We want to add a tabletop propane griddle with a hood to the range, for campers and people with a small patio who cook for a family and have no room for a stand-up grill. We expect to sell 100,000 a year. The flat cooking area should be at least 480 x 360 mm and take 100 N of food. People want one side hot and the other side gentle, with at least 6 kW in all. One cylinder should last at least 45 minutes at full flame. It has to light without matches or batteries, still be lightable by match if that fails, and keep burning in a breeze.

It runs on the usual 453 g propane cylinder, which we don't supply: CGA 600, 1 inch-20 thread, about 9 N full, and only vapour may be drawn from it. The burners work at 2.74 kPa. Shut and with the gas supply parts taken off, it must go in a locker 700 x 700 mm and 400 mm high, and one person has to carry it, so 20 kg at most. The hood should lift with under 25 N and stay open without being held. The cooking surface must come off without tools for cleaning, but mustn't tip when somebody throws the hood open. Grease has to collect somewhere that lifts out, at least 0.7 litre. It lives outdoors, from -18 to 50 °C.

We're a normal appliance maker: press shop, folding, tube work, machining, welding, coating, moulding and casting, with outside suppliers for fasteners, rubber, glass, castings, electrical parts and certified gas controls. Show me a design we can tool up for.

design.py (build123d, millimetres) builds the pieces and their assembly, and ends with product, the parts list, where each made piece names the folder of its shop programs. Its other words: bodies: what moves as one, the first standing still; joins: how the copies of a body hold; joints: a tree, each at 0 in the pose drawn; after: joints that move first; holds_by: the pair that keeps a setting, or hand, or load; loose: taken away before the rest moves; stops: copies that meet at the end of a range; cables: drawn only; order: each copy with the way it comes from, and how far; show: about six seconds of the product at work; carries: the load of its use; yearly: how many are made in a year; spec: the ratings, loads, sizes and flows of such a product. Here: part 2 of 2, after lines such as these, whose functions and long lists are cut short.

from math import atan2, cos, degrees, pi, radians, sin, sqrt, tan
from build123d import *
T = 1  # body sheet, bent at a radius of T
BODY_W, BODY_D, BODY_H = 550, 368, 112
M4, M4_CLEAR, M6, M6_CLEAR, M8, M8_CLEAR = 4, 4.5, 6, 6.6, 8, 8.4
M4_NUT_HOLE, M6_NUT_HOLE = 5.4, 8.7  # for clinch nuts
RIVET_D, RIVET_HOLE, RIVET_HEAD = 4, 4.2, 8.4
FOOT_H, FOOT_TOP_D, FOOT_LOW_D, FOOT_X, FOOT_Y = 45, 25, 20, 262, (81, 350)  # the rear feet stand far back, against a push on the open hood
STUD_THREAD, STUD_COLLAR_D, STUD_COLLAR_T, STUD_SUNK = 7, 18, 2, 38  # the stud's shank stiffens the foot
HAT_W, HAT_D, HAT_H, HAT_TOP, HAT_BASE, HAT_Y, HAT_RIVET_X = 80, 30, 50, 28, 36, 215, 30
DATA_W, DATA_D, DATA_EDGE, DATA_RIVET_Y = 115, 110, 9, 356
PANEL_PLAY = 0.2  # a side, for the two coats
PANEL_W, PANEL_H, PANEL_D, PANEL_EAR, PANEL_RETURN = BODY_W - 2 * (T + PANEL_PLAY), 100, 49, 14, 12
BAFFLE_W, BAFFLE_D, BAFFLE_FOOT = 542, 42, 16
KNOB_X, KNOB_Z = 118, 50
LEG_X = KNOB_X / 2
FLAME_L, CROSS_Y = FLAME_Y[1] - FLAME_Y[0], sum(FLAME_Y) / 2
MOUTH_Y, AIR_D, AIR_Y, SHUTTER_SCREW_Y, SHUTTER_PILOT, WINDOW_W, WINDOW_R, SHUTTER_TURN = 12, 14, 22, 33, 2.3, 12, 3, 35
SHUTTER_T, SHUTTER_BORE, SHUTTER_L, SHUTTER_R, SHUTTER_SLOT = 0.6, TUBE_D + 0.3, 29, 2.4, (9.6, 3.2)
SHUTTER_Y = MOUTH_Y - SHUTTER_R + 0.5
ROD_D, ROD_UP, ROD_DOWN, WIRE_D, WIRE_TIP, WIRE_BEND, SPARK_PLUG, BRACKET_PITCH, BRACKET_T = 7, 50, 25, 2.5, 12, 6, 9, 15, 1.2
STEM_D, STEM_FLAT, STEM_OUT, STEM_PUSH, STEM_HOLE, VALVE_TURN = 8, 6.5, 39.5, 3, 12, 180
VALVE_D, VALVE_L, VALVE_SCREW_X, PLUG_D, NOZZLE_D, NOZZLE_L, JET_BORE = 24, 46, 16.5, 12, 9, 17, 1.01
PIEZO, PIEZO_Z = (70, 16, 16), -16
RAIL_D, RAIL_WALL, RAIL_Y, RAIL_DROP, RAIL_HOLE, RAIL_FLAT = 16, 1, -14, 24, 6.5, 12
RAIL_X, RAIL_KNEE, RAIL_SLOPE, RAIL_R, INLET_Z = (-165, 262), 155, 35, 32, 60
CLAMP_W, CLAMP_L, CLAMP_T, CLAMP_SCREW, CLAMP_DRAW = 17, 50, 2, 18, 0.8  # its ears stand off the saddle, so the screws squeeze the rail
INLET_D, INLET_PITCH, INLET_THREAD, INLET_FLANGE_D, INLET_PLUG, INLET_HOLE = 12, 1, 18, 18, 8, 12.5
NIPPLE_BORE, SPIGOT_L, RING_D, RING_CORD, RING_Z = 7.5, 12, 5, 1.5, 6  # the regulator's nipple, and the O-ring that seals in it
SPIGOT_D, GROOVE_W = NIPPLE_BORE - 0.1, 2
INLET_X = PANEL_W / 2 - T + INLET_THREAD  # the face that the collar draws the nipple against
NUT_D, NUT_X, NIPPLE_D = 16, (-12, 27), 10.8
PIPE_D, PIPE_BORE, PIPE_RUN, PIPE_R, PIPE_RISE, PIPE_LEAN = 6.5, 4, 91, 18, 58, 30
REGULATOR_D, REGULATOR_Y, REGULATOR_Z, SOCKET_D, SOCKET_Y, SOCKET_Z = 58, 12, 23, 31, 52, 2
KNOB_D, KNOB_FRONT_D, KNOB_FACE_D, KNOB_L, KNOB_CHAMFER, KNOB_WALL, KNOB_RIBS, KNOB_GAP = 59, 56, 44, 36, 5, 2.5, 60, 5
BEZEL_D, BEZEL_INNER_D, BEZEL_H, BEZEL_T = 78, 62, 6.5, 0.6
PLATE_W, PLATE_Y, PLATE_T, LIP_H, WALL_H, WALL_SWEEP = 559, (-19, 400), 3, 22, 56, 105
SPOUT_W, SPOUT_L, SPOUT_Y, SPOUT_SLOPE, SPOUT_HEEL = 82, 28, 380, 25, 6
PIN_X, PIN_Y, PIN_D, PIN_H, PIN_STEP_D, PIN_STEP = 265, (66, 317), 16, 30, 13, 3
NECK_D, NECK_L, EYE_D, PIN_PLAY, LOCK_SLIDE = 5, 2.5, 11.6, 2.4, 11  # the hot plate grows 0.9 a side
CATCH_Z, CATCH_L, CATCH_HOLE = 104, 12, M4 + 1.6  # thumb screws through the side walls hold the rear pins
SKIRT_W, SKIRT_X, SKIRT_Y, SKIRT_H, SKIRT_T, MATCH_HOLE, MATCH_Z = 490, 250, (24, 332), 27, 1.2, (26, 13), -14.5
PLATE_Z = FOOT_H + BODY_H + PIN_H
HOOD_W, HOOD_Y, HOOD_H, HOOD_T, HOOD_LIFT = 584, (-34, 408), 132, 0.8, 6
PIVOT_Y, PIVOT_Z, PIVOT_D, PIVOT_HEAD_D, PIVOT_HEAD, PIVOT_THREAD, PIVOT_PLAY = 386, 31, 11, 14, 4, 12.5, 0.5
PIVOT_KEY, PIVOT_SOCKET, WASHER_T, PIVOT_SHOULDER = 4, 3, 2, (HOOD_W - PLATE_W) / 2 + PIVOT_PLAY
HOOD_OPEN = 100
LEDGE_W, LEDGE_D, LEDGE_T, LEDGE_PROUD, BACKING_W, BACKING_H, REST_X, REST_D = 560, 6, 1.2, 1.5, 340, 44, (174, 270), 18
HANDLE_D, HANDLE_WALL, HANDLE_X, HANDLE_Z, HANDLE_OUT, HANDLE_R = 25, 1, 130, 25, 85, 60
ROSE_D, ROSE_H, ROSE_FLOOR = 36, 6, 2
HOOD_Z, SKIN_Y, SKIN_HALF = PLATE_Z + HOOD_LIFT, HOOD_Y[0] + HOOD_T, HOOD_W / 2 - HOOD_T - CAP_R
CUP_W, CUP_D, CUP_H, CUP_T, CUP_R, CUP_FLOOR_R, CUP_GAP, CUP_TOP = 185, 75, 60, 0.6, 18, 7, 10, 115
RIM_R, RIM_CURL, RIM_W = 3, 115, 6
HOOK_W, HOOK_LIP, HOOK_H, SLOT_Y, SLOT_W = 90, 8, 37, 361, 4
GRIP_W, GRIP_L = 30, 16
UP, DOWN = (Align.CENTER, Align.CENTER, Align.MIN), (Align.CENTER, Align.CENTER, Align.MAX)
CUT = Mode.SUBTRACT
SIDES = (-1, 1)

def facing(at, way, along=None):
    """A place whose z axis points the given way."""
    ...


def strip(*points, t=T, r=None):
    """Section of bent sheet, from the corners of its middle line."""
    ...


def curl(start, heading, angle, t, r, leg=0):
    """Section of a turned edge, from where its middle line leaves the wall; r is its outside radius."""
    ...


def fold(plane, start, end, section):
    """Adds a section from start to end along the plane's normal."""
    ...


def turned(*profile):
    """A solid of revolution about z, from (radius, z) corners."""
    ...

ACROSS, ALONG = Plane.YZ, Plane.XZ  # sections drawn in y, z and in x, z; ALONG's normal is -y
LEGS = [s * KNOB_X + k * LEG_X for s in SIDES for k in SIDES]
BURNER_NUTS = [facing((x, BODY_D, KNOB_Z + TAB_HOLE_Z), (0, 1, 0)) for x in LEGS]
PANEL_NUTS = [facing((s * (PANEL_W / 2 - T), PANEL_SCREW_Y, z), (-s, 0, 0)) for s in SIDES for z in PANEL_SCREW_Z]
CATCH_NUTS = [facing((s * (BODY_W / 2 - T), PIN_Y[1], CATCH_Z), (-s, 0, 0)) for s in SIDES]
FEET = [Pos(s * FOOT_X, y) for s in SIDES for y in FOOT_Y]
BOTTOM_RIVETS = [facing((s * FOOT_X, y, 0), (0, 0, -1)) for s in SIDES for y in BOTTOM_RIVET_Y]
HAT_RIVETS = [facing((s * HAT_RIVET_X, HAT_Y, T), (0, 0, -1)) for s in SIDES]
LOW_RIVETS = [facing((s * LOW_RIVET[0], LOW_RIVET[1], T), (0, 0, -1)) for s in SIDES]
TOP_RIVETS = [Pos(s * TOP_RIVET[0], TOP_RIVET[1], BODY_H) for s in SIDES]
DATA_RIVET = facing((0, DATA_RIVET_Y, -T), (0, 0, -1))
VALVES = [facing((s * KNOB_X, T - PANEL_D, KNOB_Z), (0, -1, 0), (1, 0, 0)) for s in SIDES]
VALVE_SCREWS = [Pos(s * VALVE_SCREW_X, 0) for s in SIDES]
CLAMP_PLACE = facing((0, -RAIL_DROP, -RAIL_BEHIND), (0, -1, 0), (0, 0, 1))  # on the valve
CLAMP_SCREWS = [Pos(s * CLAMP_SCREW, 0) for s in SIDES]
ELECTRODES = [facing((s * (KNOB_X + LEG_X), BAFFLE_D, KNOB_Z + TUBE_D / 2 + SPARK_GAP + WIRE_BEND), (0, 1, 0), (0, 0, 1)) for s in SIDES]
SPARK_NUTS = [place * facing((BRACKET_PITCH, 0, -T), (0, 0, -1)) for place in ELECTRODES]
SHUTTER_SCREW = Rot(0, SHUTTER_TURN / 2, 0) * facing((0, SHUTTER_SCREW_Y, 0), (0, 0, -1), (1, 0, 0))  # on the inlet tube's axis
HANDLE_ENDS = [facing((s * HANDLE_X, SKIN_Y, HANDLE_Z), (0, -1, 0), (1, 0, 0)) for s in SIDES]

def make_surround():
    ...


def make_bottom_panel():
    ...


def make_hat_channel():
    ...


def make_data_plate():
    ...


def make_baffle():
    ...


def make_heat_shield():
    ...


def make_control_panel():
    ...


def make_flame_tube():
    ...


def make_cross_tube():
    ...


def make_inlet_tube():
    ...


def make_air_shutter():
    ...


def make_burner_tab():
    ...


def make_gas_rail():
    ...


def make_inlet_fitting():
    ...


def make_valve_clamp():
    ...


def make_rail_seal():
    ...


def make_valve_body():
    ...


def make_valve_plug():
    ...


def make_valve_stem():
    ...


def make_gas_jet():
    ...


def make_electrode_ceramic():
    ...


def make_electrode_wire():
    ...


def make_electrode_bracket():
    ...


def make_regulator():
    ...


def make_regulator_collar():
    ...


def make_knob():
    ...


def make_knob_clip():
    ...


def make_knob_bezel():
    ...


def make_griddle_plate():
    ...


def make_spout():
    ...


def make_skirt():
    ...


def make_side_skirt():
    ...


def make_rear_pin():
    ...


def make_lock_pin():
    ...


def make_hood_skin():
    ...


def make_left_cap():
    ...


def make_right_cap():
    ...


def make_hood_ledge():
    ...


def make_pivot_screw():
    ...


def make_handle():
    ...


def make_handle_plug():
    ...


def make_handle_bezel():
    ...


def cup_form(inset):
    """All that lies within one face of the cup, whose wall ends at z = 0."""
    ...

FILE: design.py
def cup_pressing():
    """The cup before it is trimmed; a bead turns its edge outward and down."""
    with BuildPart() as cup:
        add(cup_form(0))
        add(cup_form(CUP_T), mode=CUT)
        with BuildSketch(mode=Mode.PRIVATE) as rim:
            RectangleRounded(CUP_W - CUP_T, CUP_D - CUP_T, CUP_R - CUP_T / 2)
        sweep(ALONG * curl(((CUP_W - CUP_T) / 2, 0), (0, 1), -RIM_CURL, CUP_T, RIM_R, 2 * RIM_W), rim.wire())
    return cup.part


def cup_outline(beyond):
    with BuildPart() as outline:
        with BuildSketch():
            RectangleRounded(CUP_W + 2 * beyond, CUP_D + 2 * beyond, CUP_R + beyond)
        extrude(amount=CUP_H + 10, both=True)
    return outline.part

def make_grease_cup():
    with BuildPart() as cup:
        add(cup_pressing())
        add(cup_outline(RIM_W), mode=Mode.INTERSECT)
    return cup.part


def make_cup_hook():
    lip, leg = SLOT_Y + SLOT_W / 2 - 1.5 * T - BODY_D, CUP_GAP - T / 2  # its lower flange leans on the back wall
    with BuildPart() as hook:
        fold(ACROSS, -HOOK_W / 2, HOOK_W / 2, strip((lip, -HOOK_LIP), (lip, T / 2), (leg, T / 2), (leg, -HOOK_H), (0, -HOOK_H)))
    return hook.part


def make_cup_grip():
    with BuildPart() as grip:
        fold(ACROSS, -GRIP_W / 2, GRIP_W / 2, strip((T / 2, -GRIP_L), (T / 2, -T / 2), (GRIP_L, -T / 2)))
        fillet(grip.edges().filter_by(Axis.Z).group_by(Axis.Y)[-1], 5)
    return grip.part


STUD_PROFILE = [(M6 / 2, 0), (STUD_COLLAR_D / 2, 0), (STUD_COLLAR_D / 2, -STUD_COLLAR_T), (M6 / 2, -STUD_COLLAR_T), (M6 / 2, -STUD_SUNK), (0, -STUD_SUNK)]


def make_foot_stud():
    with BuildPart() as stud:  # its shank is knurled
        add(turned((0, STUD_THREAD), (M6 / 2 - 0.6, STUD_THREAD), (M6 / 2, STUD_THREAD - 0.6), *STUD_PROFILE))
    return stud.part


def make_foot():
    with BuildPart() as foot:
        Cone(FOOT_LOW_D / 2, FOOT_TOP_D / 2, FOOT_H, align=DOWN)
        fillet(foot.edges().group_by(Axis.Z)[0], 2)
        add(make_foot_stud(), mode=CUT)
    return foot.part


def pan_screw(d, length, head_d, head_h):
    with BuildPart() as screw:
        add(turned((0, -length), (0.38 * d, -length), (d / 2, 0.12 * d - length), (d / 2, 0), (head_d / 2, 0), (head_d / 2, head_h), (0, head_h)))
        fillet(screw.edges().filter_by(GeomType.CIRCLE).group_by(Axis.Z)[-1], 0.55 * head_h)
        with BuildSketch(Plane.XY.offset(head_h)):
            Rectangle(d, d / 4)
            Rectangle(d / 4, d)
        extrude(amount=-0.6 * head_h, mode=CUT)
    return screw.part


def make_sheet_screw():
    return pan_screw(M4, 6, 8, 3.1)


def make_valve_screw():
    return pan_screw(M4, 8, 8, 3.1)


def make_clamp_screw():
    return pan_screw(M4, 10, 8, 3.1)


def make_handle_screw():
    return pan_screw(M6, 12, 12, 4.6)


def make_shutter_screw():
    return pan_screw(2.9, 6.5, 5.5, 2.4)


def make_thumb_screw():
    with BuildPart() as screw:  # its head is knurled
        add(turned((0, -CATCH_L), (M4 / 2 - 0.5, -CATCH_L), (M4 / 2, 0.5 - CATCH_L), (M4 / 2, 0), (4, 0), (4, 6), (7.6, 6), (8, 6.4), (8, 9.1), (7.6, 9.5), (0, 9.5)))
    return screw.part


def make_rivet():
    r, back = RIVET_D / 2, -2 * T
    with BuildPart() as rivet:  # as set, with what stays of its mandrel
        add(turned((0, 0.4), (1.2, 0.4), (1.2, 1.4), (2.7, 1.2), (RIVET_HEAD / 2, 0.6), (RIVET_HEAD / 2, 0), (r, 0), (r, back), (2.9, back), (2.9, back - 1.6), (r, back - 4), (0, back - 4)))
    return rivet.part


def clinch_nut(d, hole, body_d, body_h):
    with BuildPart() as nut:
        Cylinder(body_d / 2, body_h, align=UP)
        Cylinder(hole / 2, 0.9, align=DOWN)
        Hole(d / 2)
    return nut.part


def make_foot_insert():
    return clinch_nut(M6, M6_NUT_HOLE, 11, 4)


def make_clinch_nut():
    return clinch_nut(M4, M4_NUT_HOLE, 7.9, 2)


def make_spring_washer():
    with BuildPart() as washer:  # pressed flat
        Cylinder(7.4, WASHER_T, align=UP)
        Hole(4.2)
        Box(8, 0.4, 2 * WASHER_T, align=(Align.MIN, Align.CENTER, Align.CENTER), mode=CUT)
    return washer.part


def hex_nut(d, across, height):
    with BuildPart() as nut:
        with BuildSketch():
            RegularPolygon(across / 2, 6, major_radius=False)
            Circle(d / 2, mode=CUT)
        extrude(amount=height)
    return nut.part


def make_dome_nut():
    with BuildPart() as nut:
        Cylinder(6.15, 16, align=UP)
        fillet(nut.edges().group_by(Axis.Z)[-1], 6.1)
        add(hex_nut(M8, 13, 6.4))
        Cylinder(M8 / 2, 9.6, align=UP, mode=CUT)
    return nut.part


def make_inlet_nut():
    return hex_nut(INLET_D, 17, 4)


def make_inlet_seal():
    with BuildPart() as ring:
        Torus((RING_D + RING_CORD) / 2, RING_CORD / 2)
    return ring.part


BODY, PLATE, HOOD = Pos(0, 0, FOOT_H), Pos(0, 0, PLATE_Z), Pos(0, 0, HOOD_Z)
BURNERS = [BODY * Pos(s * KNOB_X, 0, KNOB_Z) for s in SIDES]
INLET = BODY * Pos(INLET_X, RAIL_Y, INLET_Z)
CUP = BODY * Pos(0, BODY_D + CUP_GAP + CUP_D / 2, CUP_TOP)
PIVOTS = [HOOD * facing((s * (HOOD_W / 2 + PIVOT_PLAY), PIVOT_Y, PIVOT_Z), (s, 0, 0)) for s in SIDES]
JET = facing((0, 0, -VALVE_L - NOZZLE_L), (0, 0, -1))  # on the valve

if __name__ == "__main__":
    screw, valve_screw, clamp_screw, flame_tube, tab = make_sheet_screw(), make_valve_screw(), make_clamp_screw(), make_flame_tube(), make_burner_tab()

    def copies(make, places, on=Pos()):
        piece = make()
        return [place * on * piece for place in places]

    valves, electrodes = [BODY * place for place in VALVES], [BODY * place for place in ELECTRODES]
    handle_ends, feet = [HOOD * place for place in HANDLE_ENDS], [BODY * place for place in FEET]
    rivets = [BODY * place for place in HAT_RIVETS + BOTTOM_RIVETS + [DATA_RIVET] + LOW_RIVETS + TOP_RIVETS]
    assembly = Compound(children=[
        BODY * make_surround(),  # Surround-1
        *copies(make_foot_insert, feet, Pos(0, 0, 2 * T)),  # Foot insert
        *copies(make_foot, feet),  # Foot
        *copies(make_foot_stud, feet),  # Foot stud
        BODY * make_bottom_panel(),  # Bottom panel-1
        BODY * Pos(0, HAT_Y, 2 * T) * make_hat_channel(),  # Hat channel-1
        BODY * Pos(0, DATA_RIVET_Y, -T) * make_data_plate(),  # Data plate-1
        BODY * make_baffle(),  # Baffle-1
        BODY * make_heat_shield(),  # Heat shield-1
        BODY * make_control_panel(),  # Control panel-1
        *copies(make_rivet, rivets),  # Rivet
        *copies(make_clinch_nut, [BODY * place for place in BURNER_NUTS + SPARK_NUTS + PANEL_NUTS + CATCH_NUTS]),  # Clinch nut
        *[BODY * place * Pos(0, 0, -2 * T - PANEL_PLAY) * Rot(180, 0, 0) * screw for place in PANEL_NUTS],  # Panel screw
        *[burner * Pos(s * LEG_X, CROSS_Y) * Rot(0, 0, 90 + 90 * s) * flame_tube for burner in BURNERS for s in SIDES],  # Flame tube
        *copies(make_cross_tube, BURNERS, Pos(0, CROSS_Y)),  # Cross tube
        *copies(make_inlet_tube, BURNERS),  # Inlet tube
        *copies(make_air_shutter, BURNERS, facing((0, SHUTTER_Y, 0), (0, 1, 0), (1, 0, 0))),  # Air shutter
        *copies(make_shutter_screw, BURNERS, SHUTTER_SCREW * Pos(0, 0, SHUTTER_BORE / 2 + SHUTTER_T)),  # Shutter screw
        *[BODY * Pos(x, BODY_D - T, KNOB_Z) * tab for x in LEGS],  # Burner tab
        *[BODY * place * Pos(0, 0, -stack * T) * Rot(180, 0, 0) * screw for place, stack in zip(BURNER_NUTS, (2, 3, 3, 2))],  # Burner screw
        *copies(make_electrode_ceramic, electrodes),  # Electrode ceramic
        *copies(make_electrode_wire, electrodes),  # Electrode wire
        *copies(make_electrode_bracket, electrodes),  # Electrode bracket
        *[place * Pos(BRACKET_PITCH, 0, BRACKET_T) * screw for place in electrodes],  # Electrode screw
        BODY * Pos(0, RAIL_Y, KNOB_Z - RAIL_DROP) * make_gas_rail(),  # Gas rail-1
        INLET * Rot(0, 90, 0) * make_inlet_fitting(),  # Inlet fitting-1
        INLET * Pos(T - INLET_THREAD, 0) * Rot(0, 90, 0) * make_inlet_nut(),  # Inlet nut-1
        *copies(make_valve_body, valves),  # Valve body
        *copies(make_valve_plug, valves),  # Valve plug
        *copies(make_valve_stem, valves),  # Valve stem
        *copies(make_rail_seal, valves, CLAMP_PLACE),  # Rail seal
        *copies(make_gas_jet, valves, JET),  # Gas jet
        *copies(make_valve_clamp, valves, CLAMP_PLACE),  # Valve clamp

        *[valve * CLAMP_PLACE * place * Pos(0, 0, CLAMP_DRAW + CLAMP_T) * clamp_screw for valve in valves for place in CLAMP_SCREWS],  # Clamp screw
        *copies(make_knob_bezel, valves, Pos(0, 0, T)),  # Knob bezel
        *[valve * place * Pos(0, 0, T + BEZEL_T) * valve_screw for valve in valves for place in VALVE_SCREWS],  # Valve screw
        *copies(make_knob, valves, Pos(0, 0, T + KNOB_GAP)),  # Knob
        *copies(make_knob_clip, valves, Pos(0, 0, STEM_OUT)),  # Knob clip
        INLET * Pos(RING_Z, 0) * Rot(0, 90, 0) * make_inlet_seal(),  # Inlet seal-1
        INLET * Rot(0, 90, 0) * make_regulator_collar(),  # Regulator collar-1
        INLET * Rot(-PIPE_LEAN, 0, 0) * make_regulator(),  # Regulator-1
        PLATE * make_griddle_plate(),  # Griddle plate-1
        PLATE * Pos(0, SPOUT_Y) * Rot(-SPOUT_SLOPE, 0, 0) * make_spout(),  # Spout-1

        PLATE * Pos(0, SKIRT_Y[0]) * make_skirt(),  # Skirt-1
        *copies(make_side_skirt, [PLATE * Pos(s * SKIRT_X, sum(SKIRT_Y) / 2) for s in SIDES]),  # Side skirt
        *copies(make_lock_pin, [PLATE * Pos(s * PIN_X, PIN_Y[0]) for s in SIDES]),  # Lock pin
        *copies(make_rear_pin, [PLATE * Pos(s * PIN_X, PIN_Y[1]) for s in SIDES]),  # Rear pin
        *copies(make_thumb_screw, [BODY * place for place in CATCH_NUTS], facing((0, 0, -T), (0, 0, -1))),  # Thumb screw
        HOOD * make_hood_skin(),  # Hood skin-1
        HOOD * Pos(-HOOD_W / 2, 0) * make_left_cap(),  # Left cap-1
        HOOD * Pos(HOOD_W / 2, 0) * make_right_cap(),  # Right cap-1
        HOOD * make_hood_ledge(),  # Hood ledge-1
        *copies(make_pivot_screw, PIVOTS),  # Pivot screw
        *copies(make_spring_washer, PIVOTS, facing((0, 0, -PIVOT_SHOULDER - PLATE_T), (0, 0, -1))),  # Spring washer
        *copies(make_dome_nut, PIVOTS, facing((0, 0, -PIVOT_SHOULDER - PLATE_T - WASHER_T), (0, 0, -1))),  # Dome nut
        HOOD * Pos(0, SKIN_Y - ROSE_FLOOR, HANDLE_Z) * make_handle(),  # Handle-1
        *copies(make_handle_plug, handle_ends, Pos(0, 0, ROSE_FLOOR)),  # Handle plug
        *copies(make_handle_bezel, handle_ends),  # Handle bezel
        *copies(make_handle_screw, handle_ends, facing((0, 0, -HOOD_T - LEDGE_T), (0, 0, -1))),  # Handle screw
        CUP * make_grease_cup(),  # Grease cup-1
        BODY * Pos(0, BODY_D, BODY_H) * make_cup_hook(),  # Cup hook-1
        CUP * Pos(0, CUP_D / 2, -4) * make_cup_grip(),  # Cup grip-1
    ])


def each(name, *numbers):
    return [f"{name}-{n}" for n in numbers]


def made(name, material, finish, **more):
    return {name: {"folder": name.lower().replace(" ", "_"), "material": material, "finish": finish, **more}}


def unit(name, bought, material, finish, grams, *threads, **more):
    return {name: {"bought": bought, "material": material, "finish": finish, "grams": grams, "threads": list(threads), **more}}


def thread(male, d, pitch, start, end, on=Pos()):
    return {"male": male, "d": d, "pitch": pitch, "from": list((on * Pos(0, 0, start)).position), "to": list((on * Pos(0, 0, end)).position)}


def put(names, *path, **more):
    return {"put": [names] if isinstance(names, str) else names, **({"path": path} if path else {}), **more}


def rivet_step(numbers, z):
    return put(each("Rivet", *numbers), [0, 0, z])


def point(place):
    return list(place.position)


def burner_steps(n):
    left, right = 2 * n - 1, 2 * n
    burner = {"group": f"burner {n}", "steps": [
        put(f"Inlet tube-{n}"), put(f"Cross tube-{n}", [0, 40, 0]), put(f"Flame tube-{left}", [-40, 0, 0]), put(f"Flame tube-{right}", [40, 0, 0]),
        put(each("Burner tab", left, right), [0, 0, 40]), put(f"Air shutter-{n}", [0, -50, 0]), put(f"Shutter screw-{n}", list(Plane(SHUTTER_SCREW).z_dir * 30))]}
    return [burner, put(f"@burner {n}", [0, 0, 5], [0, 55, 13], [0, 0, 120], turn={"at": [0, BAFFLE_D, 20], "axis": [1, 0, 0], "angle": 13})]  # mouth first, through the baffle


DC01, GALVANISED, S235, STAINLESS = "steel DC01", "galvanised steel DX51D", "mild steel S235", "stainless steel 304"
FERRITIC = "stainless steel 430"
BLACK, OILED, BRIGHT = "#4a4c50 paint", "#34322f steel", "stainless steel"  # the black is a heat-resisting silicone powder
VALVE = "rail-mounted gas tap with piezo igniter, push to turn, spindle 8, 3.5 kW"
ELECTRODE = "bracket spark electrode, ceramic 7 x 75, M4 screw"
REGULATOR = "propane regulator 2.74 kPa for a 1 lb cylinder (CGA 600), with pipe and M12x1 collar"
HANDS = {1: "left", 2: "right"}
NUTS = {"Surround-1": (1, 2, 3, 4, 11, 12), "Baffle-1": (5, 6), "Control panel-1": (7, 8, 9, 10)}

product = {
    "name": "Tabletop propane griddle with hood",
    "yearly": 100000,
    "pieces": {
        **made("Surround", DC01, BLACK),
        **made("Bottom panel", GALVANISED, "zinc steel"), **made("Hat channel", FERRITIC, BRIGHT), **made("Data plate", GALVANISED, "zinc steel"),
        **made("Baffle", DC01, BLACK), **made("Heat shield", FERRITIC, BRIGHT), **made("Control panel", DC01, BLACK),
        **made("Foot", "rubber EPDM", "black rubber"), **made("Foot stud", "cold-heading steel C10C", "zinc steel", threads=[thread(True, M6, 1, 1, STUD_THREAD)]),
        **made("Flame tube", STAINLESS, BRIGHT), **made("Cross tube", STAINLESS, BRIGHT), **made("Inlet tube", STAINLESS, BRIGHT),
        **made("Air shutter", STAINLESS, BRIGHT), **made("Burner tab", STAINLESS, BRIGHT),
        **made("Gas rail", S235, "zinc steel"), **made("Valve clamp", GALVANISED, "zinc steel"),
        **made("Inlet fitting", "brass C360", "brass", threads=[thread(True, INLET_D, INLET_PITCH, 0, GROOVE_W - INLET_THREAD)]),
        **made("Knob bezel", DC01, "chrome"), **made("Knob", "PA6-GF30", "#55575b plastic"),
        **made("Griddle plate", S235, OILED), **made("Spout", S235, OILED), **made("Skirt", S235, OILED), **made("Side skirt", S235, OILED),
        **made("Lock pin", "cold-heading steel C10C", OILED), **made("Rear pin", "cold-heading steel C10C", OILED),
        **made("Hood skin", DC01, BLACK), **made("Left cap", DC01, BLACK), **made("Right cap", DC01, BLACK), **made("Hood ledge", DC01, BLACK),
        **made("Pivot screw", STAINLESS, BRIGHT, threads=[thread(True, M8, 1.25, -PIVOT_SHOULDER - 2, -PIVOT_SHOULDER - PIVOT_THREAD)]),
        **made("Handle", STAINLESS, BRIGHT), **made("Handle plug", STAINLESS, BRIGHT), **made("Handle bezel", "aluminium A380", "aluminium"),
        **made("Grease cup", DC01, BLACK), **made("Cup hook", DC01, BLACK), **made("Cup grip", DC01, BLACK),
        **{f"{name} screw": {"bought": "ISO7045 M4x6", "finish": BRIGHT} for name in ("Panel", "Burner", "Electrode")},
        "Valve screw": {"bought": "ISO7045 M4x8", "finish": BRIGHT}, "Clamp screw": {"bought": "ISO7045 M4x10", "finish": BRIGHT},
        "Handle screw": {"bought": "ISO7045 M6x12", "finish": BRIGHT}, "Shutter screw": {"bought": "TAPPING 2.9x6.5", "finish": BRIGHT},
        "Clinch nut": {"bought": "CLINCH M4"}, "Foot insert": {"bought": "CLINCH M6"}, "Dome nut": {"bought": "DIN1587 M8", "finish": BRIGHT},
        "Inlet seal": {"bought": "ORING 5x1.5", "material": "rubber NBR"},
        **unit("Inlet nut", "thin panel nut M12x1, hexagon 17, 4 thick, brass", "brass", "brass", 5, thread(False, INLET_D, INLET_PITCH, 0, 4)),
        **unit("Rivet", "blind rivet 4 x 6, stainless steel, dome head", STAINLESS, BRIGHT, 1.1, set=True),
        **unit("Spring washer", "spring lock washer M8, DIN 127 B, 8.1 x 14.8 x 2", STAINLESS, BRIGHT, 1.8),
        **unit("Thumb screw", "knurled thumb screw M4 x 12, high head, stainless steel", STAINLESS, BRIGHT, 9, thread(True, M4, 0.7, -CATCH_L, 0)),
        **unit("Knob clip", "D-shaft knob spring clip for an 8 x 6.5 spindle", "spring steel", "blackened steel", 0.6),
        **unit("Valve body", VALVE, "aluminium", "aluminium", 110, thread(False, M6, 0.75, 0, -6, JET), *[thread(False, M4, 0.7, 0, -5, place) for place in VALVE_SCREWS],
               *[thread(False, M4, 0.7, 0, -9, CLAMP_PLACE * place) for place in CLAMP_SCREWS]),
        **unit("Valve plug", VALVE, "brass", "brass", 28), **unit("Valve stem", VALVE, "brass", "brass", 17), **unit("Rail seal", VALVE, "rubber NBR", "black rubber", 0.2),
        **unit("Gas jet", "gas jet M6x0.75, 1.01 mm", "brass", "brass", 1.6, thread(True, M6, 0.75, -4.5, 0)),
        **unit("Electrode ceramic", ELECTRODE, "alumina ceramic", "white glazed ceramic", 10),
        **unit("Electrode wire", ELECTRODE, "heat-resisting steel", BRIGHT, 4), **unit("Electrode bracket", ELECTRODE, STAINLESS, BRIGHT, 2.6),
        **unit("Regulator", REGULATOR, "zinc", "zinc", 210),  # its pipe is steel, and it swivels until the collar is tight
        **unit("Regulator collar", REGULATOR, "brass", "brass", 32, thread(False, INLET_D, INLET_PITCH, NUT_X[0], 2)),
    },
    "bodies": {
        "frame": ["Surround-1"],
        "hood": ["Hood skin-1", "Left cap-1", "Right cap-1", "Hood ledge-1", "Handle-1", *[c for name in ("plug", "bezel", "screw") for c in each(f"Handle {name}", 1, 2)]],
        **{f"{hand} plug": [f"Valve plug-{n}"] for n, hand in HANDS.items()},
        **{f"{hand} knob": [f"Valve stem-{n}", f"Knob-{n}", f"Knob clip-{n}"] for n, hand in HANDS.items()},
        "cup": ["Grease cup-1", "Cup hook-1", "Cup grip-1"],
        "data plate": ["Data plate-1"],
        **{f"{hand} shutter": [f"Air shutter-{n}"] for n, hand in HANDS.items()},
    },
    "joins": [
        *[[f"Foot insert-{n}", "Bottom panel-1", "press"] for n in range(1, 5)],
        *[[f"Clinch nut-{n}", sheet, "press"] for sheet, numbers in NUTS.items() for n in numbers],
        *[[f"Foot-{n}", f"Foot stud-{n}", "overmould"] for n in range(1, 5)],
        *[[f"Flame tube-{n}", other, "weld"] for n in range(1, 5) for other in (f"Cross tube-{(n + 1) // 2}", f"Burner tab-{n}")],  # TIG; tabs spot welded
        *[[f"Inlet tube-{n}", f"Cross tube-{n}", "weld"] for n in HANDS],
        *[[f"Electrode ceramic-{n}", f"Electrode {name}-{n}", how] for n in HANDS for name, how in (("bracket", "crimp"), ("wire", "glue"))],  # as sold; the glue is ceramic cement
        ["Inlet fitting-1", "Gas rail-1", "solder"],  # silver brazed
        *[[f"Knob clip-{n}", f"{other}-{n}", "clamp"] for n in HANDS for other in ("Knob", "Valve stem")],
        *[[copy, "Griddle plate-1", "weld"] for copy in ["Spout-1", "Skirt-1", *each("Side skirt", 1, 2), *each("Lock pin", 1, 2), *each("Rear pin", 1, 2)]],  # MIG
        *[[copy, "Surround-1", "rests"] for copy in each("Lock pin", 1, 2) + each("Rear pin", 1, 2)],  # the lock pins also hook under their keyholes, and thumb screws hold the rear pins
        *[[copy, "Hood skin-1", "weld"] for copy in ("Left cap-1", "Right cap-1", "Hood ledge-1")],  # spot welded
        *[[f"Handle plug-{n}", "Handle-1", "weld"] for n in HANDS],  # TIG, dressed flush
        *[[copy, "Grease cup-1", "weld"] for copy in ("Cup hook-1", "Cup grip-1")],  # spot welded
    ],
    "joints": [
        {"name": "hood", "type": "hinge", "on": "frame", "moves": "hood", "at": point(PIVOTS[0]), "axis": [-1, 0, 0], "range": [0, HOOD_OPEN],
         "holds_by": "hand"},  # its weight holds it shut or, past 79 degrees, open
        *[{"name": f"{hand} valve", "type": "hinge", "on": "frame", "moves": f"{hand} plug", "at": point(BODY * VALVES[n - 1]), "axis": [0, -1, 0], "range": [0, VALVE_TURN],
           "after": {f"{hand} push": STEM_PUSH}} for n, hand in HANDS.items()],  # the push is needed only to leave off
        *[{"name": f"{hand} push", "type": "slide", "on": f"{hand} plug", "moves": f"{hand} knob", "at": point(BODY * VALVES[n - 1]), "axis": [0, 1, 0], "range": [0, STEM_PUSH]}
          for n, hand in HANDS.items()],
        *[{"name": f"{hand} air", "type": "hinge", "on": "frame", "moves": f"{hand} shutter", "at": point(BURNERS[n - 1]), "axis": [0, 1, 0], "range": [0, SHUTTER_TURN],
           "holds_by": [f"Shutter screw-{n}", f"Air shutter-{n}"]} for n, hand in HANDS.items()],  # turned with its screw slackened
        {"name": "cup", "type": "slide", "on": "frame", "moves": "cup", "at": point(CUP), "axis": [0, 0, 1], "range": [0, HOOK_LIP + 1], "loose": True},
        {"name": "data plate", "type": "hinge", "on": "frame", "moves": "data plate", "at": point(BODY * DATA_RIVET), "axis": [0, 0, 1], "holds_by": ["Rivet-9", "Data plate-1"]},
    ],
    "stops": [{"joint": "hood", "at": 0, "between": ["Hood ledge-1", "Griddle plate-1"]}, {"joint": "hood", "at": HOOD_OPEN, "between": ["Hood skin-1", "Griddle plate-1"]},
              *[{"joint": f"{hand} air", "at": at, "between": [f"Air shutter-{n}", f"Shutter screw-{n}"]} for n, hand in HANDS.items() for at in (0, SHUTTER_TURN)]],
    "cables": [{"d": 2.5, "finish": "white silicone", "through": [  # high-voltage leads; the spark returns through burner, body and valve
        ["frame", point(BODY * valve * Pos(s * (PIEZO[0] / 2 - 6), (VALVE_D + PIEZO[1]) / 2, PIEZO_Z - PIEZO[2] / 2)), [0, 1, 0]],
        ["frame", point(BODY * electrode * Pos(0, 0, -ROD_DOWN - SPARK_PLUG)), [0, 1, 0]]]} for s, valve, electrode in zip(SIDES, VALVES, ELECTRODES)],
    "order": [
        put("Surround-1"),
        put(each("Clinch nut", 1, 2, 3, 4), [0, 20, 0]),
        put("Clinch nut-11", [10, 0, 0], [0, 0, -40]), put("Clinch nut-12", [-10, 0, 0], [0, 0, -40]),
        {"group": "bottom", "steps": [put("Bottom panel-1"), put(each("Foot insert", 1, 2, 3, 4), [0, 0, 20]), put("Hat channel-1", [0, 0, 30]), rivet_step((1, 2), -20)]},
        put("@bottom", [0, 0, 10], [0, -400, 0]),
        put("Data plate-1", [0, 0, -20]),
        rivet_step(range(3, 10), -20),
        {"group": "baffle", "steps": [put("Baffle-1"), put(each("Clinch nut", *NUTS["Baffle-1"]), [0, -50, 0])]},
        put("@baffle", [0, -130, 0]),
        rivet_step((10, 11), -20), rivet_step((12, 13), 20),
        *burner_steps(1), *burner_steps(2),  # with its screws and electrode out, a burner slides 9 forward on its nozzle and tilts out; the panel stays on
        put("Heat shield-1", [0, -30, 0], [0, 0, 120]),
        put(each("Burner screw", 1, 2, 3, 4), [0, -40, 0], [0, 0, 80]),
        *[put([f"Electrode {name}-{n}" for name in ("ceramic", "wire", "bracket")], [0, 40, 0], [0, 0, 80]) for n in HANDS],
        put(each("Electrode screw", 1, 2), [0, 20, 0], [0, 0, 80]),
        {"group": "rail", "steps": [put("Gas rail-1"), put("Inlet fitting-1", [30, 0, 0])]},
        {"group": "panel", "steps": [put("Control panel-1"), put(each("Clinch nut", 7, 8), [10, 0, 0], [0, 30, 0]), put(each("Clinch nut", 9, 10), [-10, 0, 0], [0, 30, 0]),
                                     *[put([f"{name}-{n}" for name in ("Valve body", "Valve plug", "Valve stem", "Rail seal")], [0, 110, 0]) for n in HANDS],
                                     put(each("Gas jet", 1, 2), [0, 20, 0]), put(each("Knob bezel", 1, 2), [0, -50, 0]), put(each("Valve screw", 1, 2, 3, 4), [0, -50, 0]),
                                     put("@rail", [-30, 0, -2.1], [0, 0, -90], turn={"at": point(BODY * Pos(PANEL_W / 2, 0, KNOB_Z - RAIL_DROP + RAIL_D / 2)), "axis": [0, -1, 0], "angle": 4}),
                                     put(each("Valve clamp", 1, 2), [0, 0, -12], [0, 5, 0], [0, 0, -30]), put(each("Clamp screw", 1, 2, 3, 4), [0, 0, -40]), put("Inlet nut-1", [40, 0, 0])]},
        put("@panel", [0, -60, 0]),
        put(each("Panel screw", 1, 2), [-30, 0, 0]), put(each("Panel screw", 3, 4), [50, 0, 0]),
        *[step for n in range(1, 5) for step in ({"group": f"foot {n}", "steps": [put(f"Foot stud-{n}"), put(f"Foot-{n}", [0, 0, -30])]}, put(f"@foot {n}", [0, 0, -30]))],  # the rubber is moulded on
        {"group": "handle", "steps": [put("Handle-1"), put(each("Handle plug", 1, 2), [0, 20, 0])]},
        {"group": "hood", "steps": [put("Hood skin-1"), put("Hood ledge-1", [0, 30, 0], [0, 0, -60]), put("Left cap-1", [-30, 0, 0]), put("Right cap-1", [30, 0, 0]),
                                    put(each("Handle bezel", 1, 2), [0, -20, 0]), put("@handle", [0, -30, 0]), put(each("Handle screw", 1, 2), [0, 40, 0], [0, 0, -60])]},
        {"group": "top", "steps": [put("Griddle plate-1"), put(each("Lock pin", 1, 2) + each("Rear pin", 1, 2), [0, 0, -30]), put(["Spout-1", "Skirt-1", *each("Side skirt", 1, 2)], [0, 0, -50]),
                                   put("@hood", [0, 0, 100]), put("Pivot screw-1", [-40, 0, 0]), put("Pivot screw-2", [40, 0, 0]),
                                   *[put(f"{name}-{n}", [-25 * s, 0, 0], [0, -500, 0]) for name in ("Spring washer", "Dome nut") for n, s in zip(HANDS, SIDES)]]},  # with the hood swung open
        put("@top", [0, -LOCK_SLIDE, 0], [0, -4, 60], turn={"at": [0, PIN_Y[0] - PIN_STEP_D / 2, FOOT_H + BODY_H], "axis": [1, 0, 0], "angle": 4}),
        put("Thumb screw-1", [-30, 0, 0]), put("Thumb screw-2", [30, 0, 0]),
        *[step for n in HANDS for step in ({"group": f"knob {n}", "steps": [put(f"Knob-{n}"), put(f"Knob clip-{n}", [0, 50, 0])]}, put(f"@knob {n}", [0, -100, 0]))],
        {"group": "cup", "steps": [put("Grease cup-1"), put("Cup hook-1", [0, -30, 0]), put("Cup grip-1", [0, 30, 0])]},
        put("@cup", [0, 0, HOOK_LIP + 1], [0, 100, 0]),
        put("Inlet seal-1", [30, 0, 0]),
        put(["Regulator-1", "Regulator collar-1"], [60, 0, 0]),
    ],
    "show": [
        {"move": {"hood": HOOD_OPEN}, "seconds": 1.5},
        {"move": {"left push": STEM_PUSH, "right push": STEM_PUSH}, "seconds": 0.4},
        {"move": {"left valve": 90, "right valve": 90}, "seconds": 1},
        {"move": {"left valve": VALVE_TURN}, "seconds": 0.7},
        {"move": {"left valve": 0, "right valve": 0}, "seconds": 1},
        {"move": {"left push": 0, "right push": 0}, "seconds": 0.3},
        {"move": {"hood": 0}, "seconds": 1.3},
    ],
    "carries": [{"on": ["Griddle plate-1"], "newtons": 100}],
    "spec": {  # two jets of 1.01, at a discharge coefficient of 0.82, give 6.7 kW on propane at 2.74 kPa
        "use": "outdoor", "celsius": [-18, 50], "grams": 18000,
        "hot": {**dict.fromkeys(["Griddle plate-1", "Skirt-1", *each("Side skirt", 1, 2), "Heat shield-1"], 300), **dict.fromkeys(each("Flame tube", 1, 2, 3, 4) + each("Cross tube", 1, 2), 400),
                **dict.fromkeys(each("Burner tab", 1, 2, 3, 4), 200)},
        "loads": [{"on": "Regulator-1", "newtons": 9, "way": [0, 0, -1]}, {"on": "Grease cup-1", "newtons": 8, "way": [0, 0, -1]}],  # a full cylinder; a full cup
        "flows": [{"of": "propane", "bar": 0.0274, "in": point(INLET * Rot(-PIPE_LEAN, 0, 0) * Pos(PIPE_RUN, SOCKET_Y - 6, PIPE_RISE + SOCKET_Z)), "out": point(BODY * valve * JET * Pos(0, 0, -2)),
                   "open": {f"{hand} valve": turn}, "shut": {f"{hand} valve": 0}, "bore": bore} for hand, valve in zip(HANDS.values(), VALVES) for turn, bore in ((90, 1), (135, 0.7))],  # high and medium
    },
}
